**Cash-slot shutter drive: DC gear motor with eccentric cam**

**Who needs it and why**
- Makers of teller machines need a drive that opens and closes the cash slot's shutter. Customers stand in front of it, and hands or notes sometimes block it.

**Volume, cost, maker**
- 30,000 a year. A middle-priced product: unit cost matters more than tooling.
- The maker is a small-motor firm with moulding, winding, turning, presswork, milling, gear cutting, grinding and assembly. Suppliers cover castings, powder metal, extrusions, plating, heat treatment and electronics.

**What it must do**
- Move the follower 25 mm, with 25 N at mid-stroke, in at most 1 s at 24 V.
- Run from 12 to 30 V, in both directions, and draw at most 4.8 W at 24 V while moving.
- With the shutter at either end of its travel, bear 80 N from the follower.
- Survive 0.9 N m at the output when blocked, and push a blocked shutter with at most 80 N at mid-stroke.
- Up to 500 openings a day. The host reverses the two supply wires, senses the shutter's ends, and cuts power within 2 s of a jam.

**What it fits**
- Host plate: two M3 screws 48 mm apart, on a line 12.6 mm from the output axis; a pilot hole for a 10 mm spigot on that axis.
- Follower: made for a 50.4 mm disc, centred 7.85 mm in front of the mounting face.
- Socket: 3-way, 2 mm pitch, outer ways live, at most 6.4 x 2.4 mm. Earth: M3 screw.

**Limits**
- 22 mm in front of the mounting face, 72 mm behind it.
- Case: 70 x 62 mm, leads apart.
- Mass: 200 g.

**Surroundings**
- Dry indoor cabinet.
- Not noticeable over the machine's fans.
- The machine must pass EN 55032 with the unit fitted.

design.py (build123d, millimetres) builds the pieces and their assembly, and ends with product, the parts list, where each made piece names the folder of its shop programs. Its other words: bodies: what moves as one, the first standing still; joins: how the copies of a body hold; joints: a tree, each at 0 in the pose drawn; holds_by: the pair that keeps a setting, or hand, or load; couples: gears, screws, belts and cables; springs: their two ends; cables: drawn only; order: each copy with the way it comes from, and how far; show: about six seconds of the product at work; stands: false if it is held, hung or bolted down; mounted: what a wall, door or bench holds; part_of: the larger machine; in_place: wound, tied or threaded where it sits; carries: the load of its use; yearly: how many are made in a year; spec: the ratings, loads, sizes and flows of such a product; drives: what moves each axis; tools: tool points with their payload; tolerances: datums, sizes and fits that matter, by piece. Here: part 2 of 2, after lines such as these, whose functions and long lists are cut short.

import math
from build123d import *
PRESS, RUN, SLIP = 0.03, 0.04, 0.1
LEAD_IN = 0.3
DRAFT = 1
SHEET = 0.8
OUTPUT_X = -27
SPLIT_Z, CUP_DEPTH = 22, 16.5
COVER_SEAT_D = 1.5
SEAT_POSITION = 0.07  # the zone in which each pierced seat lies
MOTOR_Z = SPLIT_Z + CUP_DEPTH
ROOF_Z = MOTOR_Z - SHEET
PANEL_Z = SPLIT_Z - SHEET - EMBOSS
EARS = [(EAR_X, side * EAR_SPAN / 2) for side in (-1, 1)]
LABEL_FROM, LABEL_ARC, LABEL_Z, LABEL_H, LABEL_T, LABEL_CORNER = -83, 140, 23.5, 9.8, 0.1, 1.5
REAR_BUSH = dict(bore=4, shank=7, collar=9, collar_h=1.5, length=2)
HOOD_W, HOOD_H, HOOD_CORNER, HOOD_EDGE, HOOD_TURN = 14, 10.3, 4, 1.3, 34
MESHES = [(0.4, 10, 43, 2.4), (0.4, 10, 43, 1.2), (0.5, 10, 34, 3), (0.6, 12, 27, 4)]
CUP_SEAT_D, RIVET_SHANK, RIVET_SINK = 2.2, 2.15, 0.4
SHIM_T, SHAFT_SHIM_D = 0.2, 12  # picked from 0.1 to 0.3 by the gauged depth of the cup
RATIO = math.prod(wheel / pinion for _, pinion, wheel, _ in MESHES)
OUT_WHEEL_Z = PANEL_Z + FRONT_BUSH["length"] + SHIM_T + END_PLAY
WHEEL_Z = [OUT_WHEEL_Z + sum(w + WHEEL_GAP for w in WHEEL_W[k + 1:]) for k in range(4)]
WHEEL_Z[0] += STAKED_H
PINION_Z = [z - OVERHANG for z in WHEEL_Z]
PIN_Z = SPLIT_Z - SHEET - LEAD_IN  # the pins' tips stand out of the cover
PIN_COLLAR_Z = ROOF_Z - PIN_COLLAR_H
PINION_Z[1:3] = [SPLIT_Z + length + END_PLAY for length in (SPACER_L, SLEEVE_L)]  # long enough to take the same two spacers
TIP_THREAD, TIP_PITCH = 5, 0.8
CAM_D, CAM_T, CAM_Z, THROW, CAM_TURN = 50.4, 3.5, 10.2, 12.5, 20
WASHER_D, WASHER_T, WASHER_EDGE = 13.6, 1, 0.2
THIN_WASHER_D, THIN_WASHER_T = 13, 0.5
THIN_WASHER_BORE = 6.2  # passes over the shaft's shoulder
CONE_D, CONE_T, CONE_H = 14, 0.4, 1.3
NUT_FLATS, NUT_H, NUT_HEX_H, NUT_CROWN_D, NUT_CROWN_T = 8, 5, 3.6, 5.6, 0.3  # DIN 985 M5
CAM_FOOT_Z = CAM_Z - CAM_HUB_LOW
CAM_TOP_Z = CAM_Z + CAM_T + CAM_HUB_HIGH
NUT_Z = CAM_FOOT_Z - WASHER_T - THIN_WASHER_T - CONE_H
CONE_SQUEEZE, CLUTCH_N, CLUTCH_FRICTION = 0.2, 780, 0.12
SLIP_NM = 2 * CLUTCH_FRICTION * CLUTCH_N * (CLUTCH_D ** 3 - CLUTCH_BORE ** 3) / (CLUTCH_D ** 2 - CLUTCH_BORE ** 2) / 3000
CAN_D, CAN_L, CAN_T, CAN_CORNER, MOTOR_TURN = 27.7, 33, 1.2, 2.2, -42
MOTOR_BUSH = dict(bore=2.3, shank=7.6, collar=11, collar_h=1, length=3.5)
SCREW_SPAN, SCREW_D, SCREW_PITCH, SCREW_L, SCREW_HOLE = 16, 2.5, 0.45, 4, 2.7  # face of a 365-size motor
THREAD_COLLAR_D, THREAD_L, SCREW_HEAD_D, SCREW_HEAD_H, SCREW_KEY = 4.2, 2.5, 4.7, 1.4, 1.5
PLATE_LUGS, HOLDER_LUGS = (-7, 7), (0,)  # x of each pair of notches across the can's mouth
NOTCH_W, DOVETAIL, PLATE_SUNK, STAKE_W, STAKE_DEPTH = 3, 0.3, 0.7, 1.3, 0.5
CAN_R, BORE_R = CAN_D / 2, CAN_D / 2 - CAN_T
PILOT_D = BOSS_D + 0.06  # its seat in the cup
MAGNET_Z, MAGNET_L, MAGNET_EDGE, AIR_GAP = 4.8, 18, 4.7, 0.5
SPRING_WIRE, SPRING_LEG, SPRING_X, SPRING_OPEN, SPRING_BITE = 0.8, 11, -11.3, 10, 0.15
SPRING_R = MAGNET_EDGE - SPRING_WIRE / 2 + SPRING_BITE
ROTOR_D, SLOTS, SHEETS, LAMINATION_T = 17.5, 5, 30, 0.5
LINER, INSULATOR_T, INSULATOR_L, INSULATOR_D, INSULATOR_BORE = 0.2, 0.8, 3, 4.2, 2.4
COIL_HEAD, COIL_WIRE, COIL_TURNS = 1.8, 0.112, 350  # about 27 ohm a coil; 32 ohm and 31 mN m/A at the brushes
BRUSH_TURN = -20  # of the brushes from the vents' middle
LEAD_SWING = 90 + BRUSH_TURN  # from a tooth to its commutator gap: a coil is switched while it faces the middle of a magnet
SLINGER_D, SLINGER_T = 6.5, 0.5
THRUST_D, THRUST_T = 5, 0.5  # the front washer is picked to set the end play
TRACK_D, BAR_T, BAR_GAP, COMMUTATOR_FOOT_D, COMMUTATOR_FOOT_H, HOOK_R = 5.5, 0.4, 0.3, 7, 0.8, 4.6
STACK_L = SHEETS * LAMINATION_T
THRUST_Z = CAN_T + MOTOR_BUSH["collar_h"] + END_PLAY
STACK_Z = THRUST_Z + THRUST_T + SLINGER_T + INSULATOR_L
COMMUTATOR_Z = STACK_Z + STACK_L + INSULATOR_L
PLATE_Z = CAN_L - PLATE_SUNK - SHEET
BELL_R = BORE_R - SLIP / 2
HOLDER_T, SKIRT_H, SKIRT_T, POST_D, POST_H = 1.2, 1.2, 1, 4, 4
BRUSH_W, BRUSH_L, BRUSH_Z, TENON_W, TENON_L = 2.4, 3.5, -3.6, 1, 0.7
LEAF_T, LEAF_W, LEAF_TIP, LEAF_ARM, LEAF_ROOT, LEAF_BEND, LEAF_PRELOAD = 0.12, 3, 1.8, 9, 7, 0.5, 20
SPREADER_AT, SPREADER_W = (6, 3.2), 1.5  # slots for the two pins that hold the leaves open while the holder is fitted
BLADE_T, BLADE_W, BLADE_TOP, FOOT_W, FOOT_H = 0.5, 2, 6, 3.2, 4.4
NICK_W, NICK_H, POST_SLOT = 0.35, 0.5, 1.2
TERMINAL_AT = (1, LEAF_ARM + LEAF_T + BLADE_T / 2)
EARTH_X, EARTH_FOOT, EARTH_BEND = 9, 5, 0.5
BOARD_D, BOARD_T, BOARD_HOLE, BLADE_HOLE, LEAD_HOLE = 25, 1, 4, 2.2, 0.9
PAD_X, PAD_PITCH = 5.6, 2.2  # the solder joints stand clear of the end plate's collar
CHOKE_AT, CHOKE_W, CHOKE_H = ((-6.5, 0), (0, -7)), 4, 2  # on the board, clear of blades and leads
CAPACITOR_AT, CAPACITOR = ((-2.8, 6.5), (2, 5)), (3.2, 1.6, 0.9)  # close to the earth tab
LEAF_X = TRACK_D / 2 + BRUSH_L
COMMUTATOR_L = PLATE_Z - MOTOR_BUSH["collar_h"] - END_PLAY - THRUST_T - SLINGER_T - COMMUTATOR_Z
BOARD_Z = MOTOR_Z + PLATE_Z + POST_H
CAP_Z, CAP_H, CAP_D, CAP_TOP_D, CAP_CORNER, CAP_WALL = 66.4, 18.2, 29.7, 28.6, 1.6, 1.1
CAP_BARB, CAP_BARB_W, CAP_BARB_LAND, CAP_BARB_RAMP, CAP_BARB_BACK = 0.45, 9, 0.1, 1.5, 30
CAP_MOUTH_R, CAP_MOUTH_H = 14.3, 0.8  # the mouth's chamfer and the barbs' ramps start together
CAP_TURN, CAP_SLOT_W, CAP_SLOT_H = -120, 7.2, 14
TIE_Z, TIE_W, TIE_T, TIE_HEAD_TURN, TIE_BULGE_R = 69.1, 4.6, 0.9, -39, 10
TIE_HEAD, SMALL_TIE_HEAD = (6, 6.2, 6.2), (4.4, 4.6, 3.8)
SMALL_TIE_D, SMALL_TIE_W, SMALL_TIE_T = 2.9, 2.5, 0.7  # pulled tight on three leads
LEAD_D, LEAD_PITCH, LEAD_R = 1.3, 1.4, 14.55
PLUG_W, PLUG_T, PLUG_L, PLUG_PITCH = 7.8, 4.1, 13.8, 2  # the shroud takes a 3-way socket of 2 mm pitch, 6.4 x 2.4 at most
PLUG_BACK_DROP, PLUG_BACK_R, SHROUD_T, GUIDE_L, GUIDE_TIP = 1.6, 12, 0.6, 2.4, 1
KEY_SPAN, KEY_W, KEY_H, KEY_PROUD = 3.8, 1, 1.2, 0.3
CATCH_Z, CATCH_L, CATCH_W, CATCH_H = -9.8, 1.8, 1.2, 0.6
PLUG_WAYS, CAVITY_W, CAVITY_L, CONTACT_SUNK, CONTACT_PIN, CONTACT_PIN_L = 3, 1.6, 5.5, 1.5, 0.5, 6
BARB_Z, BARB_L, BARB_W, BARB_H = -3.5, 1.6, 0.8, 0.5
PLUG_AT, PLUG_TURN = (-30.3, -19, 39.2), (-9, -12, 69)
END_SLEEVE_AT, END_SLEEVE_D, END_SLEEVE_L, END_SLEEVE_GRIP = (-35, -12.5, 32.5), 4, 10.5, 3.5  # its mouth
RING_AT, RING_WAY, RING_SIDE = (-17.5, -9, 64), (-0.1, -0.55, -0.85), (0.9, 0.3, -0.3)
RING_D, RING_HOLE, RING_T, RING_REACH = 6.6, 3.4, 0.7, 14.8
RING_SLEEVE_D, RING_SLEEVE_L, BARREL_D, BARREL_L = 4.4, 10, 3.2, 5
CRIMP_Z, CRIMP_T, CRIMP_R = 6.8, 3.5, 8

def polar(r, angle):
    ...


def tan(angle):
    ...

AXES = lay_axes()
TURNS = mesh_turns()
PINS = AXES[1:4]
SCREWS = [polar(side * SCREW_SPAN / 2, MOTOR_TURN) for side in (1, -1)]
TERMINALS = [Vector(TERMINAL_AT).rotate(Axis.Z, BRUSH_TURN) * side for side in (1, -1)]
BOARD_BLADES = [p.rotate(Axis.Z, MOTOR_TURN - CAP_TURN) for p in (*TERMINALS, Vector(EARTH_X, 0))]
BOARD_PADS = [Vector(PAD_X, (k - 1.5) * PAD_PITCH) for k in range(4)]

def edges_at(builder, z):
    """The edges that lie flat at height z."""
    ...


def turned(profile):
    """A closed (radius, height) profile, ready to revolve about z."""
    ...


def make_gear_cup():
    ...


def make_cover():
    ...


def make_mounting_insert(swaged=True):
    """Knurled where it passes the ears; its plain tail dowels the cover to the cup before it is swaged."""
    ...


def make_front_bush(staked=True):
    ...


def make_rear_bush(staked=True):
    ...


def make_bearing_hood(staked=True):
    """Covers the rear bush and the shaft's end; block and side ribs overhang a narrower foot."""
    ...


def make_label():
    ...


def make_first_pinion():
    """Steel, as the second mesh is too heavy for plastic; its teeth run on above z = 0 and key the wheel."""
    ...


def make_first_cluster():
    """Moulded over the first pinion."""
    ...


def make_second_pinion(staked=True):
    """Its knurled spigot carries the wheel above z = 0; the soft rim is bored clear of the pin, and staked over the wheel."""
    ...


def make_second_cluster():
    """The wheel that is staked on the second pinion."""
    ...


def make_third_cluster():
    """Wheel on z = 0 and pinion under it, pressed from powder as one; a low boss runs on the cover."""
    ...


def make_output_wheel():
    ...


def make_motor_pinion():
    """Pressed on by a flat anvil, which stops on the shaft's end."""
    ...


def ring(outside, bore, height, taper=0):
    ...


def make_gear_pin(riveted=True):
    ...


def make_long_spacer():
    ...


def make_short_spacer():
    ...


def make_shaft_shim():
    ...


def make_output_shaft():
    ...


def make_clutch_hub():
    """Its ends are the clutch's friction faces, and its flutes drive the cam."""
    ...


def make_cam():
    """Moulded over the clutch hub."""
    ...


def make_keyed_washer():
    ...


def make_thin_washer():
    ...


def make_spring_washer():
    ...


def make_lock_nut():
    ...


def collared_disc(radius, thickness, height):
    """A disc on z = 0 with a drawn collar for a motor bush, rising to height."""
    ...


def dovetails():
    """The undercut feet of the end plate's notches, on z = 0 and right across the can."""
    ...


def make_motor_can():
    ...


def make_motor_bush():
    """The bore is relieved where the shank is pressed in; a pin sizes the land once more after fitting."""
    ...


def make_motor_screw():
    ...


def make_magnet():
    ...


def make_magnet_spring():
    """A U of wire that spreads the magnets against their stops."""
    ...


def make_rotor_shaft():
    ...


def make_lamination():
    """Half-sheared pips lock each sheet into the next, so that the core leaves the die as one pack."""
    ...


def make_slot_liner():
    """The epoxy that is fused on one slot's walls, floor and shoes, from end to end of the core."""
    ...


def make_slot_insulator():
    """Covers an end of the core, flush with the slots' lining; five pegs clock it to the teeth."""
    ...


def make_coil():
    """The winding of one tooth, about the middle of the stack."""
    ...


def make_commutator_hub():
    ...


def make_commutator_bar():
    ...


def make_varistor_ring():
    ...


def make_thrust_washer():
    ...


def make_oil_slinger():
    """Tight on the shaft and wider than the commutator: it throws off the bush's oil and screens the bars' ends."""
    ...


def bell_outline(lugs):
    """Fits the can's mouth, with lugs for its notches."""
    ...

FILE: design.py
def make_brush_holder():
    with BuildPart() as holder:
        extrude(bell_outline(HOLDER_LUGS), -HOLDER_T)
        with BuildSketch(Plane.XY.offset(-HOLDER_T)):
            Circle(BELL_R)
            Circle(BELL_R - SKIRT_T, mode=Mode.SUBTRACT)
        extrude(amount=-SKIRT_H)
        chamfer(max(edges_at(holder, -HOLDER_T - SKIRT_H), key=lambda e: e.length), LEAD_IN)
        with BuildSketch():  # posts insulate the terminals and carry the board
            with Locations(*TERMINALS):
                Circle(POST_D / 2)
        extrude(amount=POST_H, taper=DRAFT)
        with BuildSketch():
            Circle(MOTOR_BUSH["collar"] / 2 + 2 * SLIP)
            SlotCenterPoint((0, 0), Vector(SPREADER_AT).rotate(Axis.Z, BRUSH_TURN), SPREADER_W)
            with Locations(*TERMINALS):
                Rectangle(BLADE_W - PRESS, BLADE_T - PRESS, rotation=BRUSH_TURN)
        extrude(amount=POST_H, both=True, mode=Mode.SUBTRACT)
        with BuildSketch(Plane.XY.offset(POST_H)):  # room for the staking tool
            with Locations(*TERMINALS):
                Rectangle(POST_D, POST_SLOT, rotation=BRUSH_TURN)
        extrude(amount=-POST_SLOT, mode=Mode.SUBTRACT)
    return holder.part


def make_end_plate(staked=True):
    """Stands square on the steel floors of four notches; two more lugs shut the holder in."""
    with BuildPart() as plate:
        add(collared_disc(CAN_D, SHEET, MOTOR_BUSH["length"]))
        extrude(bell_outline(PLATE_LUGS + HOLDER_LUGS), POST_H, both=True, mode=Mode.INTERSECT)
        with Locations(*TERMINALS):
            Hole(POST_D / 2 + SLIP)
        if staked:  # a chisel nicks each of the four lugs on its floor, and spreads it into the dovetail
            with BuildPart():
                add(dovetails())
                add(ring(CAN_D - 6 * SLIP, 2 * (BELL_R - SLIP), SHEET), mode=Mode.INTERSECT)
            with BuildPart(mode=Mode.SUBTRACT):
                with BuildSketch(Plane.XZ):
                    for x in PLATE_LUGS:
                        Polygon((x, SHEET - STAKE_DEPTH), (x + STAKE_W / 2, SHEET), (x - STAKE_W / 2, SHEET), align=None)
                extrude(amount=CAN_D, both=True)
                Hole(BELL_R - SLIP)
    return plate.part


def make_terminal(staked=True):
    """Lies flat: the blade points along +y from the shoulder of its foot."""
    with BuildPart() as terminal:
        with BuildSketch() as flat:
            Rectangle(FOOT_W, FOOT_H, align=(Align.CENTER, Align.MAX))
            Rectangle(BLADE_W, BLADE_TOP + HOLDER_T, align=(Align.CENTER, Align.MIN))
            chamfer(flat.vertices().group_by(Axis.Y)[-1], LEAD_IN)
            if staked:  # both edges are nicked down into ears on the holder
                ears = HOLDER_T + POST_H - POST_SLOT + NICK_H / 2
                for y, span, mode in ((ears, BLADE_W + NICK_W, Mode.ADD), (ears + NICK_H, BLADE_W - NICK_W, Mode.SUBTRACT)):
                    with Locations((-span / 2, y), (span / 2, y)):
                        Rectangle(NICK_W, NICK_H, mode=mode)
        extrude(amount=BLADE_T)
    return terminal.part


def bent_strip(along_x, along_y, thickness, radius):
    """The section of a strip bent square, with its outer corner on the origin."""
    with BuildSketch() as section:
        Polygon((0, 0), (along_x, 0), (along_x, thickness), (thickness, thickness), (thickness, along_y), (0, along_y), align=None)
        fillet(section.vertices().sort_by_distance((thickness, thickness))[0], radius)
        fillet(section.vertices().sort_by_distance((0, 0))[0], radius + thickness)
    return section.sketch


def make_brush_leaf():
    """The root lies along x, the sprung arm along y."""
    with BuildPart() as leaf:
        extrude(bent_strip(LEAF_ROOT, LEAF_T + LEAF_ARM + LEAF_TIP, LEAF_T, LEAF_BEND), LEAF_W / 2, both=True)
        with BuildSketch(Plane.YZ):
            with Locations((LEAF_T + LEAF_ARM, 0)):
                Rectangle(TENON_W, TENON_W)
        extrude(amount=LEAF_T, mode=Mode.SUBTRACT)
    return leaf.part


def make_brush():
    """The tenon, to +x, locates it; its copper-plated back is soldered to the leaf, and its face is bedded to the commutator."""
    with BuildPart() as brush:
        with BuildSketch(Plane.YZ):
            Rectangle(BRUSH_W, BRUSH_W)
        extrude(amount=-BRUSH_L - 0.5)
        with BuildSketch(Plane.YZ):
            Rectangle(TENON_W - SLIP, TENON_W - SLIP)
        extrude(amount=TENON_L)
        chamfer(brush.faces().sort_by(Axis.X)[-1].edges(), LEAD_IN)
        with Locations((-LEAF_X, 0)):
            Hole(TRACK_D / 2)
    return brush.part


def make_earth_tab():
    """The foot lies along y, the blade stands up from the origin."""
    with BuildPart() as tab:
        extrude(Plane.YZ * bent_strip(EARTH_FOOT, BLADE_TOP - SHEET, BLADE_T, EARTH_BEND), BLADE_W / 2, both=True)
    return tab.part


def make_filter_board():
    with BuildPart() as board:
        with BuildSketch():
            Circle(BOARD_D / 2)
        extrude(amount=BOARD_T)
        Hole(BOARD_HOLE / 2)
        with Locations(*BOARD_BLADES):
            Hole(BLADE_HOLE / 2)
        with Locations(*BOARD_PADS):
            Hole(LEAD_HOLE / 2)
    return board.part


def make_choke():
    with BuildPart() as choke:
        with BuildSketch():
            RectangleRounded(CHOKE_W, CHOKE_W, 0.5)
        extrude(amount=CHOKE_H)
    return choke.part


def make_capacitor():
    with BuildPart() as capacitor:
        Box(*CAPACITOR, align=(Align.CENTER, Align.CENTER, Align.MIN))
    return capacitor.part


# ---------------------------------------------------------------- cap and harness

def cap_outside():
    with BuildPart() as body:
        revolve(turned([(0, 0), (CAP_D / 2, 0), (CAP_TOP_D / 2, CAP_H), (0, CAP_H)]), Axis.Z)
        fillet(body.edges().filter_by(GeomType.CIRCLE).sort_by(Axis.Z)[-1], CAP_CORNER)
    return body.part


def cap_barbs():
    """Two barbs that snap into the can's vents; the slot lets the cap spring open."""
    tip, root, land = CAN_R - CAP_BARB, CAN_R + SLIP, CAP_BARB_RAMP + CAP_BARB_LAND
    top = land + (root - tip) * tan(CAP_BARB_BACK)
    with BuildPart() as barbs:
        revolve(turned([(CAP_MOUTH_R, 0), (CAP_MOUTH_R + SLIP, 0), (CAP_MOUTH_R + SLIP, top), (root, top), (tip, land), (tip, CAP_BARB_RAMP)]), Axis.Z)
        Box(CAP_D, CAP_BARB_W, CAP_H, mode=Mode.INTERSECT)
    return barbs.part


def make_rear_cap():
    seat, roof = MOTOR_Z + CAN_L - CAP_Z, CAP_H - CAP_WALL
    mouth, inner = CAN_R + seat * tan(DRAFT / 2), CAP_TOP_D / 2 - CAP_WALL
    with BuildPart() as cap:
        add(cap_outside())
        room = [(0, 0), (CAP_MOUTH_R, 0), (mouth, CAP_MOUTH_H), (CAN_R, seat), (inner + (roof - seat) * tan(DRAFT), seat), (inner, roof), (0, roof)]
        revolve(turned(room), Axis.Z, mode=Mode.SUBTRACT)  # its step rests on the can's rim
        fillet(edges_at(cap, roof), CAP_CORNER - CAP_WALL)
        add(cap_barbs(), rotation=(0, 0, MOTOR_TURN - CAP_TURN))
        with BuildSketch(Plane.YZ) as slot:  # the leads' way out
            Trapezoid(CAP_SLOT_W + 2 * CAP_SLOT_H * tan(DRAFT), CAP_SLOT_H, 90 - DRAFT, align=(Align.CENTER, Align.MIN))
            fillet(slot.vertices().group_by(Axis.Y)[-1], 0.5)
        extrude(amount=CAP_D, mode=Mode.SUBTRACT)
    return cap.part


def tie_head(length, width, height, strap_w, strap_t):
    """A cable tie's head on z = 0, with the stub of the trimmed strap."""
    with BuildPart() as head:
        with BuildSketch():
            RectangleRounded(length, width, 0.6)
        extrude(amount=0.6 * height)
        extrude(head.faces().sort_by(Axis.Z)[-1], 0.4 * height, taper=12)
        with BuildSketch(Plane.XY.offset(height)):
            Rectangle(strap_t + 1, strap_w + 0.2)
        extrude(amount=-0.8, mode=Mode.SUBTRACT)
        with BuildSketch(Plane.XY.offset(height - 0.8)):
            Rectangle(strap_t, strap_w)
        extrude(amount=1.8)
    return head.part


def make_cap_tie():
    """Keeps the cap's barbs in the vents, and grips the leads at +x."""
    r = (CAP_D - (CAP_D - CAP_TOP_D) * (TIE_Z - CAP_Z) / CAP_H) / 2
    bulge_x = LEAD_R + LEAD_D * 0.75 - TIE_BULGE_R
    angle = math.degrees(math.acos((r - TIE_BULGE_R) / bulge_x))
    lean = math.degrees(math.atan((CAP_D - CAP_TOP_D) / 2 / CAP_H))
    with BuildPart() as tie:
        with Locations(Plane(polar(r + 0.5, TIE_HEAD_TURN) + (0, 0, TIE_W / 2), polar(1, TIE_HEAD_TURN + 90), polar(1, TIE_HEAD_TURN))):
            add(tie_head(*TIE_HEAD, TIE_W, TIE_T))
        for grow, mode in ((TIE_T, Mode.ADD), (0, Mode.SUBTRACT)):
            with BuildSketch():
                with BuildLine():
                    band = CenterArc((0, 0), r + grow, angle, 360 - 2 * angle)
                    bulge = CenterArc((bulge_x, 0), TIE_BULGE_R + grow, -angle, 2 * angle)
                    Line(band @ 1, bulge @ 0)
                    Line(bulge @ 1, band @ 0)
                make_face()
            extrude(amount=TIE_W, taper=lean, mode=mode)
    return tie.part


def make_lead_tie():
    """A loop about z, with its head toward +x."""
    with BuildPart() as tie:
        with BuildSketch():
            Circle(SMALL_TIE_D / 2 + SMALL_TIE_T)
        extrude(amount=SMALL_TIE_W / 2, both=True)
        with Locations(Plane.YZ.offset(SMALL_TIE_D / 2 - 0.2)):
            add(tie_head(*SMALL_TIE_HEAD, SMALL_TIE_W, SMALL_TIE_T))
        Hole(SMALL_TIE_D / 2)
    return tie.part


def make_plug_housing():
    """The leads enter at z = 0; the shroud opens downward."""
    front = -PLUG_T / 2
    with BuildPart() as plug:
        with BuildSketch(Plane.YZ):  # the lead end falls away toward the back
            with BuildLine():
                side = Polyline((front, 0), (front, -PLUG_L), (-front, -PLUG_L), (-front, -PLUG_BACK_DROP))
                RadiusArc(side @ 0, side @ 1, PLUG_BACK_R)
            make_face()
        extrude(amount=PLUG_W / 2, both=True)
        with BuildSketch(Plane.XY.offset(-PLUG_L)):
            Rectangle(PLUG_W - 2 * SHROUD_T, PLUG_T - 2 * SHROUD_T)
        extrude(amount=PLUG_L - CAVITY_L - 2 * SHROUD_T, mode=Mode.SUBTRACT)
        chamfer(plug.faces().sort_by(Axis.Z)[0].inner_wires()[0].edges(), LEAD_IN)
        with BuildSketch(Plane.YZ.offset(-KEY_SPAN / 2), Plane.YZ.offset(KEY_SPAN / 2)) as rib:  # keying ribs, proud of the lead end
            with Locations((front, KEY_PROUD)):
                Rectangle(KEY_H, PLUG_L + KEY_PROUD, align=Align.MAX)
            chamfer(rib.vertices().group_by(Axis.X)[0], LEAD_IN)
        extrude(amount=KEY_W / 2, both=True)
        with BuildSketch(Plane.YZ):  # catch for the socket's latch
            Polygon((front, CATCH_Z), (front - CATCH_H, CATCH_Z), (front - CATCH_H, CATCH_Z - CATCH_L / 2), (front, CATCH_Z - CATCH_L), align=None)
        extrude(amount=CATCH_W / 2, both=True)
        with BuildSketch(Plane.YZ.offset(PLUG_W / 2)):  # a tongue on one end wall leads the socket in
            Polygon((front, -PLUG_L), (front, -PLUG_L - GUIDE_L), (front + GUIDE_TIP, -PLUG_L - GUIDE_L), (-front, -PLUG_L), align=None)
        extrude(amount=-SHROUD_T)
        for width, depth in ((CAVITY_W, CAVITY_L), (CONTACT_PIN, PLUG_L)):
            with BuildSketch():
                with GridLocations(PLUG_PITCH, 0, PLUG_WAYS, 1):
                    Rectangle(width, width)
            extrude(amount=-depth, mode=Mode.SUBTRACT)
        with BuildSketch(Plane.XZ):  # windows for the contacts' lances
            with Locations((0, BARB_Z)):
                with GridLocations(PLUG_PITCH, 0, PLUG_WAYS, 1):
                    Rectangle(BARB_W + 2 * SLIP, BARB_L, align=(Align.CENTER, Align.MAX))
        extrude(amount=-PLUG_T, mode=Mode.SUBTRACT)
    return plug.part


def make_plug_contact():
    with BuildPart() as contact:
        with BuildSketch(Plane.XY.offset(-CAVITY_L)):
            RectangleRounded(CAVITY_W, CAVITY_W, 0.5)
        extrude(amount=CAVITY_L - CONTACT_SUNK)
        with BuildSketch(Plane.XY.offset(-CAVITY_L)):
            Rectangle(CONTACT_PIN, CONTACT_PIN)
        extrude(amount=-CONTACT_PIN_L)
        with BuildSketch(Plane.YZ):  # locking lance
            Polygon((CAVITY_W / 2, BARB_Z), (CAVITY_W / 2, BARB_Z - BARB_L), (CAVITY_W / 2 + BARB_H, BARB_Z), align=None)
        extrude(amount=BARB_W / 2, both=True)
    return contact.part


def make_end_sleeve():
    with BuildPart() as sleeve:
        with BuildSketch():
            Circle(END_SLEEVE_D / 2)
        extrude(amount=-END_SLEEVE_L)
        fillet(edges_at(sleeve, -END_SLEEVE_L), 1.3)
        Hole(LEAD_D / 2 + SLIP, END_SLEEVE_GRIP)
    return sleeve.part


def make_ring_terminal():
    """Along z from the mouth of its sleeve; the tongue lies square to x."""
    with BuildPart() as terminal:
        with BuildSketch(Plane.XY.offset(RING_SLEEVE_L + 0.5 - BARREL_L)):
            Circle(BARREL_D / 2)
        extrude(amount=BARREL_L)
        with BuildSketch(Plane.YZ):
            with Locations((0, RING_REACH)):
                Circle(RING_D / 2)
                Rectangle(BARREL_D - 0.2, RING_REACH - RING_SLEEVE_L, align=(Align.CENTER, Align.MAX))
                Circle(RING_HOLE / 2, mode=Mode.SUBTRACT)
        extrude(amount=RING_T / 2, both=True)
    return terminal.part


def make_ring_sleeve():
    with BuildPart() as sleeve:
        mouth, crimp = RING_SLEEVE_D / 2, RING_SLEEVE_D / 2 - 0.25
        revolve(turned([(BARREL_D / 2, 0), (mouth - 0.2, 0), (mouth, 0.4), (mouth, 4), (crimp, 5.5), (crimp, 8), (mouth, 9), (mouth - 0.1, RING_SLEEVE_L), (BARREL_D / 2, RING_SLEEVE_L)]), Axis.Z)
        with BuildSketch(Plane.XZ):  # dents of the crimping tool
            with Locations((0, CRIMP_Z)):
                with GridLocations(CRIMP_T + 2 * CRIMP_R, 0, 2, 1):
                    Circle(CRIMP_R)
        extrude(amount=RING_SLEEVE_D, both=True, mode=Mode.SUBTRACT)
    return sleeve.part


# The four leads as they are coiled for shipping, from under the cap's tie to their ends
COILED = [
    [  # white, to pin 1
        (-3.2, -18.5, 58.5), (2.3, -19.2, 60), (6.8, -16.8, 60.9), (10.8, -10.6, 61.1), (14.9, -3.5, 62), (17.2, 4.7, 59),
        (18.6, 11.5, 56.6), (12.6, 19.2, 56.5), (4.4, 19.2, 58), (-9.7, 12.7, 57.4), (-15, -0.3, 58.1), (-11.9, -8.7, 57.3),
        (-2.5, -15.3, 56), (6.2, -15.4, 56.3), (9.8, -11.5, 55.8), (13.5, -7.6, 53.8), (18.3, -3.8, 52.6), (21.1, 3.2, 52.5),
        (21.6, 7.8, 50), (23.3, 14.5, 48.9), (14.9, 21.6, 52.6), (5.3, 21.1, 60), (-8, 14.4, 66.4), (-15.6, 6.5, 66),
        (-19.6, -8.2, 66.4), (-23.2, -12.9, 64.2), (-26.7, -15, 59), (-30.3, -16.7, 53.5), (-30.6, -16.4, 47.7),
    ],
    [  # black, to pin 3
        (-3.3, -20.1, 58.4), (5.3, -18.7, 59.2), (8.2, -16.6, 59.4), (11, -13.7, 61), (13.3, -9.7, 61.2), (15, -5.8, 60.2),
        (18.3, 3.1, 60.1), (17.4, 10.7, 58.9), (14.3, 16.3, 55.6), (9.5, 18.6, 54.1), (4.6, 19, 53.2), (-10.3, 12, 54.9),
        (-14.9, 0.4, 56.6), (-11.6, -9.3, 55.8), (-0.7, -15.8, 54.6), (5.7, -14.2, 55), (9.8, -12.8, 54.6), (14, -9, 55),
        (16.5, -4.2, 54.8), (18.9, 0.2, 52.1), (21.5, 2.8, 50.4), (22.7, 12, 50.5), (20.8, 17, 48.5), (13.2, 24.4, 54.2),
        (9.3, 23.3, 55.8), (4.2, 21.1, 58.7), (-8.5, 14.2, 62.3), (-17.2, 7.1, 63.4), (-22, -5.5, 68.3), (-24.3, -12.5, 65.2),
        (-27.1, -15.9, 60.8), (-27.2, -17.7, 54.5), (-29.3, -18.6, 48.7), (-31.1, -19.7, 44.8),
    ],
    [  # white, to the end sleeve
        (-5.5, -15.8, 61.6), (-1.6, -17, 55.8), (5.3, -16.7, 54), (13.3, -10.8, 51.6), (17.3, -5.3, 51.1), (20.9, -0.5, 50.8),
        (24.9, 5.3, 50.9), (26.3, 13.7, 53.9), (19.3, 17.8, 60.1), (13.2, 18, 64), (1.5, 17.2, 66.9), (-10, 14.5, 67.4),
        (-16.7, 7.3, 66), (-20.8, -7, 66.5), (-24.1, -11.8, 64), (-29.3, -14.5, 59.5), (-33.2, -14.8, 56.1), (-36.2, -14.4, 51.3),
        (-37.2, -13.8, 46.9),
    ],
    [  # white, to the ring terminal
        (-5.2, -13.8, 63.5), (-13.3, -9.2, 57.5), (-14.6, 7, 62.9), (-2.8, 14.9, 56.7), (6.3, 17, 53.5), (11.1, 18.2, 52.5),
        (17.5, 18.5, 50.1), (22.3, 15, 51.3), (22.1, 7.3, 52.9), (19.9, 1.2, 54.6), (17, -5, 56.1), (13.7, -10.4, 57.2),
        (10.6, -15.8, 57.6), (7.4, -19.2, 59.3), (3, -20.5, 60.1), (-0.2, -21.6, 58.7), (-1.4, -24.3, 53.8), (3.8, -25.7, 49.7),
        (8.3, -23.9, 50.5), (11, -20, 53.2), (13.4, -14.1, 57.1), (16.2, -8.5, 60.8), (18.6, -3.3, 63.5), (20.8, 2.6, 66.4),
        (20.3, 9.1, 67.8), (15.4, 13, 67.8), (9.5, 14.6, 68.4), (1.5, 18.3, 67.9), (-11.5, 15.5, 63.8), (-14.3, 7.9, 64.6),
    ],
]
LEAD_TIES = [((2.2, -20, 59.5), (-36, 74, -70)), ((-0.3, -16.4, 55.2), (131, 87, -144)), ((-23.9, -12.5, 64.4), (-45, 31, -62))]


def cable(d, finish, body, points):
    """A smooth cable through points, square to what it meets at both ends."""
    points = [Vector(p) for p in points]
    steps = [b - a for a, b in zip(points, points[1:])]
    ways = [steps[0], *(a.normalized() * b.length + b.normalized() * a.length for a, b in zip(steps, steps[1:])), steps[-1]]
    ways[1], ways[-2] = steps[0], steps[-1]
    return {"d": d, "finish": finish, "through": [[body, list(p), list(w.normalized())] for p, w in zip(points, ways)]}


def lead(k, finish, end):
    """Lead k arches from its pad through the cap's slot, passes under the tie and joins the coil."""
    y, top, arch = (k - 1.5) * LEAD_PITCH, BOARD_Z + BOARD_T, (LEAD_R - PAD_X) / 2
    turn = lambda *p: list(Vector(p).rotate(Axis.Z, CAP_TURN))
    run = cable(LEAD_D, finish, "frame", [turn(LEAD_R, y, top), turn(LEAD_R, y, TIE_Z - 0.6), *COILED[k], *end])
    run["through"][:0] = [["frame", turn(PAD_X, BOARD_PADS[k].Y, top), [0, 0, 1]],
                          ["frame", turn(PAD_X + arch, (BOARD_PADS[k].Y + y) / 2, top + arch), turn(1, (y - BOARD_PADS[k].Y) / 2 / arch, 0)]]
    return run


def coil_end(k, side):
    """One end of coil k, led round the commutator's foot and fused in its hook."""
    tooth, head = TURNS[0] + 360 * k / SLOTS, MOTOR_Z + STACK_Z + STACK_L + INSULATOR_T + COIL_HEAD
    swing, rise = LEAD_SWING + side * 180 / SLOTS, MOTOR_Z + COMMUTATOR_Z + COMMUTATOR_FOOT_H - head
    way = [polar(HOOK_R + side * (1 - f) / 2, tooth + swing * f) + (0, 0, head + rise * f) for f in (0, 0.25, 0.5, 0.75, 1)]
    return cable(COIL_WIRE, "copper", "rotor", way)


def on_axis(k, z, turn=0.0):
    """At height z on shaft k of the train, turned with it."""
    return Location((AXES[k].X, AXES[k].Y, z), (0, 0, TURNS[k] + turn))


def copies(name, count):
    return [f"{name}-{k + 1}" for k in range(count)]


def made(name, material, finish, **more):
    return {name: {"folder": name.lower().replace(" ", "_"), "material": material, "finish": finish, **more}}


def bought(name, what, material, finish, **more):
    return {name: {"bought": what, "material": material, "finish": finish, **more}}


def put(names, way, travel):
    return {"put": [names] if isinstance(names, str) else names, "from": list(way), "travel": travel}


FLIP = Rot(180, 0, 0)
MOTOR = Location((0, 0, MOTOR_Z), (0, 0, MOTOR_TURN))
ROTOR = on_axis(0, MOTOR_Z)
BELL = MOTOR * Pos(0, 0, PLATE_Z)
SPRING = MOTOR * Pos(SPRING_X, 0, MAGNET_Z + MAGNET_L - 0.5) * FLIP
POLES = [BELL * Rot(0, 0, BRUSH_TURN + angle) for angle in (0, 180)]
PLUG = Location(PLUG_AT, PLUG_TURN)
RING = Plane(RING_AT, RING_SIDE, RING_WAY).location

UP, DOWN = (0, 0, 1), (0, 0, -1)
SHAFTS = ["rotor", "cluster 1", "cluster 2", "cluster 3", "output"]
PINIONS = ["Motor pinion-1", "First pinion-1", "Second pinion-1", "Third cluster-1"]
WHEELS = ["First cluster-1", "Second cluster-1", "Third cluster-1", "Output wheel-1"]
CORE = copies("Lamination", SHEETS)
COMMUTATOR = "hook commutator, 5 bars, 5.5 x 2.3"

PLUG_KIT = "3-way shrouded plug housing 2 mm with two crimp pins, 2 A"
RING_KIT = "insulated ring terminal M3, red"
MOTOR_RPM, MOTOR_NM, JAM_NM, EFFICIENCY = 6800, 0.0044, 0.9, 0.9 ** len(MESHES)
CAM_CENTRE = on_axis(4, CAM_Z + CAM_T / 2) * Pos(THROW, 0)

if __name__ == "__main__":
    insert, pin, long_spacer, short_spacer = make_mounting_insert(), make_gear_pin(), make_long_spacer(), make_short_spacer()
    keyed_washer, motor_bush, screw, magnet = make_keyed_washer(), make_motor_bush(), make_motor_screw(), make_magnet()
    lamination, insulator, coil, bar = make_lamination(), make_slot_insulator(), make_coil(), make_commutator_bar()
    thrust_washer, terminal, leaf, brush = make_thrust_washer(), make_terminal(), make_brush_leaf(), make_brush()
    liner, slinger, lead_tie, contact = make_slot_liner(), make_oil_slinger(), make_lead_tie(), make_plug_contact()
    choke, capacitor = make_choke(), make_capacitor()
    assembly = Compound(children=[
        Location((0, 0, SPLIT_Z)) * make_gear_cup(),  # Gear cup-1
        Location((0, 0, SPLIT_Z)) * make_cover(),  # Cover-1
        *[Location((x, y, SPLIT_Z - SHEET)) * insert for x, y in EARS],  # Mounting insert
        Location((OUTPUT_X, 0, PANEL_Z)) * make_front_bush(),  # Front bush-1
        Location((OUTPUT_X, 0, ROOF_Z)) * make_rear_bush(),  # Rear bush-1
        Location((OUTPUT_X, 0, MOTOR_Z), (0, 0, HOOD_TURN)) * make_bearing_hood(),  # Bearing hood-1
        Location((0, 0, LABEL_Z), (0, 0, LABEL_FROM)) * make_label(),  # Label-1
        *[on_axis(k, PIN_Z) * pin for k in (1, 2, 3)],  # Gear pin
        on_axis(1, WHEEL_Z[0]) * make_first_pinion(),  # First pinion-1
        on_axis(1, WHEEL_Z[0]) * make_first_cluster(),  # First cluster-1
        on_axis(2, WHEEL_Z[1]) * make_second_pinion(),  # Second pinion-1
        on_axis(2, WHEEL_Z[1]) * make_second_cluster(),  # Second cluster-1
        on_axis(3, WHEEL_Z[2]) * make_third_cluster(),  # Third cluster-1
        on_axis(1, SPLIT_Z) * long_spacer,  # Long spacer-1
        on_axis(3, PIN_COLLAR_Z) * FLIP * long_spacer,  # Long spacer-2
        on_axis(2, PIN_COLLAR_Z) * FLIP * short_spacer,  # Short spacer-1
        on_axis(2, SPLIT_Z) * short_spacer,  # Short spacer-2
        on_axis(4, 0) * make_output_shaft(),  # Output shaft-1
        on_axis(4, OUT_WHEEL_Z) * make_output_wheel(),  # Output wheel-1
        on_axis(4, OUT_WHEEL_Z - SHIM_T) * make_shaft_shim(),  # Shaft shim-1
        on_axis(4, CAM_Z) * make_cam(),  # Cam-1
        on_axis(4, CAM_Z) * make_clutch_hub(),  # Clutch hub-1
        on_axis(4, CAM_TOP_Z) * keyed_washer,  # Keyed washer-1
        on_axis(4, CAM_FOOT_Z - WASHER_T) * keyed_washer,  # Keyed washer-2
        on_axis(4, NUT_Z + CONE_H) * make_thin_washer(),  # Thin washer-1
        on_axis(4, NUT_Z) * make_spring_washer(),  # Spring washer-1
        on_axis(4, NUT_Z, 24) * FLIP * make_lock_nut(),  # Lock nut-1
        MOTOR * make_motor_can(),  # Motor can-1
        *[Location((p.X, p.Y, ROOF_Z)) * FLIP * screw for p in SCREWS],  # Motor screw
        MOTOR * Pos(0, 0, CAN_T) * FLIP * motor_bush,  # Motor bush-1
        BELL * motor_bush,  # Motor bush-2
        *[MOTOR * Location((0, 0, MAGNET_Z), (0, 0, angle)) * magnet for angle in (0, 180)],  # Magnet
        SPRING * make_magnet_spring(),  # Magnet spring-1
        on_axis(0, PINION_Z[0]) * make_rotor_shaft(),  # Rotor shaft-1
        on_axis(0, PINION_Z[0]) * make_motor_pinion(),  # Motor pinion-1
        *[ROTOR * Pos(0, 0, STACK_Z + k * LAMINATION_T) * lamination for k in range(SHEETS)],  # Lamination
        *[ROTOR * Location((0, 0, STACK_Z), (0, 0, 360 * k / SLOTS)) * liner for k in range(SLOTS)],  # Slot liner
        ROTOR * Pos(0, 0, STACK_Z) * FLIP * insulator,  # Slot insulator-1
        ROTOR * Pos(0, 0, STACK_Z + STACK_L) * insulator,  # Slot insulator-2
        *[ROTOR * Location((0, 0, STACK_Z + STACK_L / 2), (0, 0, 360 * k / SLOTS)) * coil for k in range(SLOTS)],  # Coil
        ROTOR * Pos(0, 0, COMMUTATOR_Z) * make_commutator_hub(),  # Commutator hub-1
        *[ROTOR * Location((0, 0, COMMUTATOR_Z + COMMUTATOR_FOOT_H), (0, 0, LEAD_SWING + 360 * (k + 0.5) / SLOTS)) * bar for k in range(SLOTS)],  # Commutator bar
        ROTOR * Pos(0, 0, COMMUTATOR_Z + COMMUTATOR_FOOT_H + BAR_T) * make_varistor_ring(),  # Varistor ring-1
        *[ROTOR * Pos(0, 0, z) * slinger for z in (THRUST_Z + THRUST_T, COMMUTATOR_Z + COMMUTATOR_L)],  # Oil slinger
        *[ROTOR * Pos(0, 0, z) * thrust_washer for z in (THRUST_Z, COMMUTATOR_Z + COMMUTATOR_L + SLINGER_T)],  # Thrust washer
        BELL * make_end_plate(),  # End plate-1
        BELL * make_brush_holder(),  # Brush holder-1
        BELL * Pos(EARTH_X, -BLADE_T / 2, SHEET) * make_earth_tab(),  # Earth tab-1
        *[pole * Location((TERMINAL_AT[0], TERMINAL_AT[1] + BLADE_T / 2, -HOLDER_T), (90, 0, 0)) * terminal for pole in POLES],  # Terminal
        *[pole * Location((LEAF_X + LEAF_T, LEAF_ARM + LEAF_T, BRUSH_Z), (0, 0, 180)) * leaf for pole in POLES],  # Brush leaf
        *[pole * Pos(LEAF_X, 0, BRUSH_Z) * brush for pole in POLES],  # Brush
        Location((0, 0, BOARD_Z), (0, 0, CAP_TURN)) * make_filter_board(),  # Filter board-1
        *[Location((0, 0, BOARD_Z + BOARD_T), (0, 0, CAP_TURN)) * Pos(*at) * choke for at in CHOKE_AT],  # Choke
        *[Location((0, 0, BOARD_Z + BOARD_T), (0, 0, CAP_TURN)) * Pos(*at) * capacitor for at in CAPACITOR_AT],  # Capacitor
        Location((0, 0, CAP_Z), (0, 0, CAP_TURN)) * make_rear_cap(),  # Rear cap-1
        Location((0, 0, TIE_Z), (0, 0, CAP_TURN)) * make_cap_tie(),  # Cap tie-1
        *[Location(at, turn) * lead_tie for at, turn in LEAD_TIES],  # Lead tie
        PLUG * make_plug_housing(),  # Plug housing-1
        *[PLUG * Pos(side * PLUG_PITCH, 0) * contact for side in (1, -1)],  # Plug contact
        Location(END_SLEEVE_AT) * make_end_sleeve(),  # End sleeve-1
        RING * make_ring_terminal(),  # Ring terminal-1
        RING * make_ring_sleeve(),  # Ring sleeve-1
    ])

product = {
    "name": "Ovoid DC gear motor with eccentric cam",
    "yearly": 30000,
    "pieces": {
        **made("Gear cup", "steel DC01", "zinc steel"),
        **made("Cover", "steel DC01", "zinc steel"),
        **made("Mounting insert", "brass C260", "brass", set=True),
        **made("Front bush", "sintered bronze", "bronze", set=True),
        **made("Rear bush", "sintered bronze", "bronze", set=True),
        **made("Bearing hood", "PA6", "white plastic", set=True),
        **made("Gear pin", "case-hardening steel 16MnCr5", "steel", set=True),
        **made("First pinion", "alloy steel 42CrMo4", "steel"),
        **made("First cluster", "acetal (POM)", "white plastic"),
        **made("Second pinion", "case-hardening steel 16MnCr5", "steel", set=True),
        **made("Second cluster", "alloy steel 42CrMo4", "steel"),
        **made("Third cluster", "sintered steel", "steel"),
        **made("Output wheel", "sintered steel", "steel"),
        **made("Long spacer", "acetal (POM)", "white plastic"),
        **made("Short spacer", "brass C360", "brass"),
        **made("Output shaft", "steel C45", "steel"),
        **made("Cam", "PA6", "#b08d62 plastic"),
        **made("Clutch hub", "sintered bronze", "bronze"),
        **made("Keyed washer", "structural steel S355", "zinc steel"),
        **made("Motor can", "steel DC01", "zinc steel", threads=[{"male": False, "d": SCREW_D, "pitch": SCREW_PITCH, "from": [x, 0, 0], "to": [x, 0, THREAD_L]} for x in (SCREW_SPAN / 2, -SCREW_SPAN / 2)]),
        **made("Motor bush", "sintered bronze", "bronze"),
        **made("Magnet spring", "spring steel", "steel", flexible=True),
        **made("Rotor shaft", "stainless steel 420", "steel"),
        **made("Motor pinion", "brass C360", "brass"),
        **made("Lamination", "electrical steel M400-50A", "steel"),
        **made("Slot insulator", "PA6", "white plastic"),
        **made("End plate", "steel DC01", "tinned steel", set=True),
        **made("Earth tab", "steel DC01", "tinned steel"),
        **made("Brush holder", "PA6-GF30 V0", "black plastic"),
        **made("Terminal", "brass C260", "brass", set=True),
        **made("Brush leaf", "phosphor bronze", "bronze", flexible=True),
        **made("Filter board", "FR4", "green plastic"),
        **made("Rear cap", "PA6", "black plastic"),
        "Motor screw": {"bought": "ISO7380 M2.5x4"},
        **bought("Lock nut", "nylon-insert nut DIN 985 M5", "steel", "zinc steel", threads=[{"male": False, "d": TIP_THREAD, "pitch": TIP_PITCH, "from": [0, 0, 0], "to": [0, 0, NUT_H]}]),
        **bought("Spring washer", f"conical spring washer 5.3 x {CONE_D} x {CONE_T}, {CONE_H + CONE_SQUEEZE} high when free, {CLUTCH_N} N at {CONE_H}", "spring steel", "zinc steel"),
        **bought("Thin washer", f"shim washer {THIN_WASHER_BORE} x {THIN_WASHER_D} x {THIN_WASHER_T}", "steel", "blackened steel"),
        **bought("Shaft shim", f"shim ring DIN 988 6 x {SHAFT_SHIM_D} x {SHIM_T}", "steel", "steel"),
        **bought("Oil slinger", "nylon oil-stop washer 2.25 x 6.5 x 0.5", "PA6", "white plastic"),
        **bought("Thrust washer", "nylon thrust washer 2.4 x 5 x 0.5", "PA6", "white plastic"),
        **bought("Magnet", "ferrite arc magnet Y30, 25.3 x 18.5 x 18", "ferrite", "dark grey paint", grams=7.8),
        **bought("Slot liner", f"epoxy resin powder for armature slots, class F, fused on {LINER} thick", "epoxy resin", "#4f8a5a plastic"),
        **bought("Coil", f"enamelled copper wire {COIL_WIRE} mm, {COIL_TURNS} turns", "copper", "copper", grams=1.4),
        **bought("Commutator hub", COMMUTATOR, "bakelite", "#6b4a2e plastic"),
        **bought("Commutator bar", COMMUTATOR, "copper", "copper"),
        **bought("Varistor ring", "ring varistor 8.6 x 5.7, 5 poles, 40 V", "ceramic", "dark grey paint", grams=0.1),
        **bought("Brush", "carbon brush 2.4 x 2.4 x 3.5", "carbon", "dark grey paint", grams=0.1),
        **bought("Choke", "surface-mount power choke 4 x 4 x 2, 10 uH, 1 A", "ferrite", "dark grey paint"),
        **bought("Capacitor", "ceramic capacitor 10 nF, 100 V, X7R, size 1206", "ceramic", "#b08d62 plastic"),
        **bought("Label", "self-adhesive polyester label 58 x 10", "PET", "white plastic"),
        **bought("Cap tie", "cable tie 4.6 x 150, trimmed", "PA6", "#dcdcda plastic"),
        **bought("Lead tie", "cable tie 2.5 x 100, trimmed", "PA6", "#dcdcda plastic"),
        **bought("Plug housing", PLUG_KIT, "PA6", "black plastic"),
        **bought("Plug contact", PLUG_KIT, "phosphor bronze", "zinc steel"),
        **bought("End sleeve", "closed-end crimp sleeve, 24 AWG", "PA6", "white plastic"),
        **bought("Ring terminal", RING_KIT, "copper", "zinc steel"),
        **bought("Ring sleeve", RING_KIT, "PVC", "#a01c18 plastic"),
    },
    "bodies": {
        "frame": ["Gear cup-1"],
        "rotor": ["Rotor shaft-1", "Motor pinion-1", *CORE, *copies("Slot liner", SLOTS), *copies("Slot insulator", 2), *copies("Coil", SLOTS),
                  "Commutator hub-1", *copies("Commutator bar", SLOTS), "Varistor ring-1", *copies("Oil slinger", 2), *copies("Thrust washer", 2)],
        "cluster 1": ["First pinion-1", "First cluster-1"],
        "cluster 2": ["Second pinion-1", "Second cluster-1"],
        "cluster 3": ["Third cluster-1"],
        "output": ["Output shaft-1", "Output wheel-1", "Shaft shim-1", *copies("Keyed washer", 2), "Thin washer-1", "Spring washer-1", "Lock nut-1"],
        "cam": ["Cam-1", "Clutch hub-1"],
    },
    "joins": [
        *[[name, "Gear cup-1", "stake"] for name in copies("Mounting insert", 2)],  # swaged through the ears of cover and cup
        *[[name, "Cover-1", "press"] for name in copies("Mounting insert", 2)],  # on a straight knurl
        *[[name, "Gear cup-1", "stake"] for name in ("Rear bush-1", "Bearing hood-1")],
        ["Front bush-1", "Cover-1", "stake"],
        ["Label-1", "Gear cup-1", "glue"],
        *[[name, "Gear cup-1", "stake"] for name in copies("Gear pin", 3)],  # riveted; the cover carries the other end
        ["First cluster-1", "First pinion-1", "overmould"],
        ["Second pinion-1", "Second cluster-1", "stake"],  # on a straight knurl
        ["Cam-1", "Clutch hub-1", "overmould"],  # keyed by its flutes
        ["Output wheel-1", "Output shaft-1", "press"],  # on a straight knurl
        *[[upper, lower, "press"] for lower, upper in zip(CORE, CORE[1:])],  # the die presses each sheet's pips into the next one's pits
        *[[name, "Rotor shaft-1", "press"] for name in CORE],  # as one pack, on a straight knurl
        *[[name, "Rotor shaft-1", "press"] for name in ("Motor pinion-1", *copies("Oil slinger", 2))],
        ["Commutator hub-1", "Rotor shaft-1", "press"],  # keyed by its lugs, and shut in between insulator and slinger
        *[[name, core, "tie"] for name in copies("Coil", SLOTS) for core in copies("Slot insulator", 2)],
        *[["Varistor ring-1", name, "solder"] for name in copies("Commutator bar", SLOTS)],
        ["Motor bush-1", "Motor can-1", "press"],
        ["Motor bush-2", "End plate-1", "press"],
        *[[name, "Motor can-1", "glue"] for name in copies("Magnet", 2)],
        ["End plate-1", "Motor can-1", "stake"],
        ["Earth tab-1", "End plate-1", "weld"],  # spot weld
        *[[name, "Brush holder-1", "stake"] for name in copies("Terminal", 2)],
        *[[f"Brush leaf-{k}", f"Terminal-{k}", "weld"] for k in (1, 2)],  # spot weld
        *[[f"Brush-{k}", f"Brush leaf-{k}", "solder"] for k in (1, 2)],  # over the plated back and round the tenon
        *[["Filter board-1", name, "solder"] for name in (*copies("Terminal", 2), "Earth tab-1")],
        *[[name, "Filter board-1", "solder"] for name in (*copies("Choke", 2), *copies("Capacitor", 2))],
        ["Rear cap-1", "Motor can-1", "snap"],
        ["Cap tie-1", "Rear cap-1", "tie"],
    ],
    "joints": [
        *[{"name": name, "type": "hinge", "on": "frame", "moves": name, "at": [at.X, at.Y, SPLIT_Z], "axis": UP} for name, at in zip(SHAFTS[::-1], AXES[::-1])],
        {"name": "clutch", "type": "hinge", "on": "output", "moves": "cam", "at": [OUTPUT_X, 0, CAM_Z], "axis": UP, "holds_by": ["Keyed washer-2", "Clutch hub-1"]},
    ],
    "couples": [{"follows": SHAFTS[k], "drive": SHAFTS[k + 1], "ratio": -MESHES[k][2] / MESHES[k][1], "between": [PINIONS[k], WHEELS[k]]} for k in (3, 2, 1, 0)],
    # The magnet spring presses with about 3 N and never moves.
    "springs": [{"copy": "Magnet spring-1", "from": ["frame", list((SPRING * Pos(0, -SPRING_R)).position)], "to": ["frame", list((SPRING * Pos(0, SPRING_R)).position)]}],
    # The peak is the clutch's: on a blocked shutter it slips and the motor runs on at 0.37 A at most, so that neither
    # the stall (2 N m at 24 V) nor the rotor's momentum reaches the teeth.
    # The speed is that without load, and a fifth less at rated torque
    "drives": [{"joint": "output", "by": ["Motor can-1", "Rotor shaft-1"], "rated": round(MOTOR_NM * RATIO * EFFICIENCY, 2), "peak": round(SLIP_NM, 1), "speed": round(6 * MOTOR_RPM / RATIO), "brake": False}],
    "tools": [{"on": "Cam-1", "at": list(CAM_CENTRE.position), "payload_kg": 1}],
    # Supply: 24 V (12 to 30) from the host's H-bridge, either polarity; 0.06 A idle, 0.2 A rated, 0.75 A stalled.
    # Motor: plug pin 1, white lead, choke L1, terminal, leaf, brush, commutator and coils; back by L2 and the black lead to pin 3.
    # Frame: can, end plate, earth tab, the board's two 10 nF capacitors, and two white leads: one to the ring terminal, a spare in its sleeve.
    # Fuse, end sensors and the stop circuit belong to the host.
    "cables": [
        *[lead(k, finish, [(PLUG * Pos(side * PLUG_PITCH, 0, z)).position for z in (CONTACT_SUNK, -CONTACT_SUNK)]) for k, side, finish in ((0, 1, "white plastic"), (1, -1, "black plastic"))],
        lead(2, "white plastic", [Vector(END_SLEEVE_AT) + (0, 0, z) for z in (2.5, -END_SLEEVE_GRIP)]),
        lead(3, "white plastic", [(RING * Pos(0, 0, z)).position for z in (-1.5, RING_SLEEVE_L + 0.5 - BARREL_L)]),
        *[coil_end(k, side) for k in range(SLOTS) for side in (-1, 1)],
    ],
    "order": [
        {"group": "commutator", "steps": [{"put": ["Commutator hub-1"]}, *[put(name, UP, 8) for name in copies("Commutator bar", SLOTS)]]},
        {"group": "core pack", "steps": [{"put": CORE[:1]}, *[put(name, UP, 2) for name in CORE[1:]]]},  # stacked by the die, one sheet a stroke
        {"group": "armature", "steps": [
            {"put": ["Rotor shaft-1"]},
            put("@core pack", UP, 32),  # in one stroke, down to a nest that sets its height on the shaft
            *[{"put": [name], "in_place": "poured"} for name in copies("Slot liner", SLOTS)],  # in a fluidised bed, with ends and rim masked
            put("Slot insulator-1", DOWN, 15),
            put("Slot insulator-2", UP, 18),
            put("@commutator", UP, 15),
            *[{"put": [name], "in_place": "wound"} for name in copies("Coil", SLOTS)],
            put("Varistor ring-1", UP, 15),
            put("Oil slinger-1", DOWN, 12),
            put("Thrust washer-1", DOWN, 12),
        ]},
        *[{"group": f"brush arm {k}", "steps": [
            {"put": [f"Terminal-{k}"]},
            put(f"Brush leaf-{k}", polar(side, MOTOR_TURN + BRUSH_TURN - 90), 5),
            put(f"Brush-{k}", polar(-side, MOTOR_TURN + BRUSH_TURN), 6),
        ]} for k, side in ((1, 1), (2, -1))],
        {"group": "brush gear", "steps": [{"put": ["Brush holder-1"]}, put("@brush arm 1", DOWN, 12), put("@brush arm 2", DOWN, 14)]},
        {"group": "end bell", "steps": [{"put": ["End plate-1"]}, put("Earth tab-1", UP, 8), put("Motor bush-2", DOWN, 8)]},
        {"group": "motor", "steps": [
            {"put": ["Motor can-1"]},
            put("Motor bush-1", UP, 40),
            put(copies("Magnet", 2), UP, 32),
            put("Magnet spring-1", UP, 32),
            put("@armature", UP, 42),
            put("@brush gear", UP, 14),  # two pins of the gripper reach through its slots, and hold the brushes 6 mm apart until it is home
            put("Oil slinger-2", UP, 10),  # through the holder's open middle
            put("Thrust washer-2", UP, 10),
            put("@end bell", UP, 14),
            put("Motor pinion-1", DOWN, 6),
        ]},
        {"group": "first gear", "steps": [{"put": ["First pinion-1"]}, put("First cluster-1", UP, 5)]},  # in the mould
        {"group": "second gear", "steps": [{"put": ["Second cluster-1"]}, put("Second pinion-1", DOWN, 5)]},
        {"group": "cam set", "steps": [{"put": ["Clutch hub-1"]}, put("Cam-1", UP, 10)]},  # in the mould
        {"group": "output set", "steps": [{"put": ["Output shaft-1"]}, put("Output wheel-1", UP, 20), put("Shaft shim-1", DOWN, 25)]},
        {"group": "cover set", "steps": [{"put": ["Cover-1"]}, put("Front bush-1", DOWN, 6), put(copies("Mounting insert", 2), DOWN, 6)]},
        {"group": "board set", "steps": [{"put": ["Filter board-1"]}, put(copies("Choke", 2), UP, 5), put(copies("Capacitor", 2), UP, 5)]},
        {"put": ["Gear cup-1"]},
        put("Rear bush-1", DOWN, 20),
        put(copies("Gear pin", 3), DOWN, 20),
        put("Bearing hood-1", UP, 8),
        put("@motor", UP, 20),
        put(copies("Motor screw", 2), DOWN, 22),  # with thread locker, which is no piece here
        *[put(name, DOWN, 20) for name in ("@first gear", "Short spacer-1", "@second gear", "Long spacer-2", "Third cluster-1", "Short spacer-2", "Long spacer-1")],  # with 1 g of grease, which is no piece here
        put("@output set", DOWN, 22),
        put("@cover set", DOWN, 25),  # the inserts' tails clock it in the cup's ears before it meets the pins
        put("@board set", UP, 6),
        put("Rear cap-1", UP, 18),
        {"put": ["Cap tie-1"], "in_place": "tied"},
        *[put(name, DOWN, 20) for name in ("Keyed washer-1", "@cam set", "Keyed washer-2", "Thin washer-1", "Spring washer-1", "Lock nut-1")],
        put("Label-1", polar(1, LABEL_FROM + LABEL_ARC / 2), 25),
        put(["Plug housing-1", *copies("Plug contact", 2)], (-1, 0, 0), 20),
        put("End sleeve-1", (-1, 0, 0), 15),
        put(["Ring terminal-1", "Ring sleeve-1"], (0, -1, 0), 25),
        {"put": copies("Lead tie", len(LEAD_TIES)), "in_place": "tied"},
    ],
    "show": [{"move": {"output": 180}, "seconds": 1.5}, {"move": {"output": 0}, "seconds": 1.5}, {"move": {"output": 720}, "seconds": 3, "steady": True}],
    "carries": [{"on": ["Cam-1"], "newtons": 80, "way": list(polar(-1, CAM_TURN))}],  # the shaft's radial rating, at dead centre
    # The seats of each shell are pierced in one hit, by punches in one holder.
    "tolerances": {
        "Gear cup": {"features": [{"at": [p.X, p.Y, CUP_DEPTH - SHEET + LEAD_IN], "d": d, "position": SEAT_POSITION} for p, d in zip(AXES, (PILOT_D, *[CUP_SEAT_D] * len(PINS), REAR_BUSH["shank"]))]},
        "Cover": {"features": [{"at": [p.X, p.Y, LEAD_IN - SHEET], "d": COVER_SEAT_D, "position": SEAT_POSITION} for p in PINS]},
    },
    "stands": False,
    "mounted": copies("Mounting insert", 2),
    "part_of": "cash-slot shutter of a teller machine",
    "spec": {"grams": 175, "volts": 24, "watts": 4.8, "loads": [{"joint": "output", "newton_metres": JAM_NM}], "mates": [[name, "M3"] for name in copies("Mounting insert", 2)]},
}
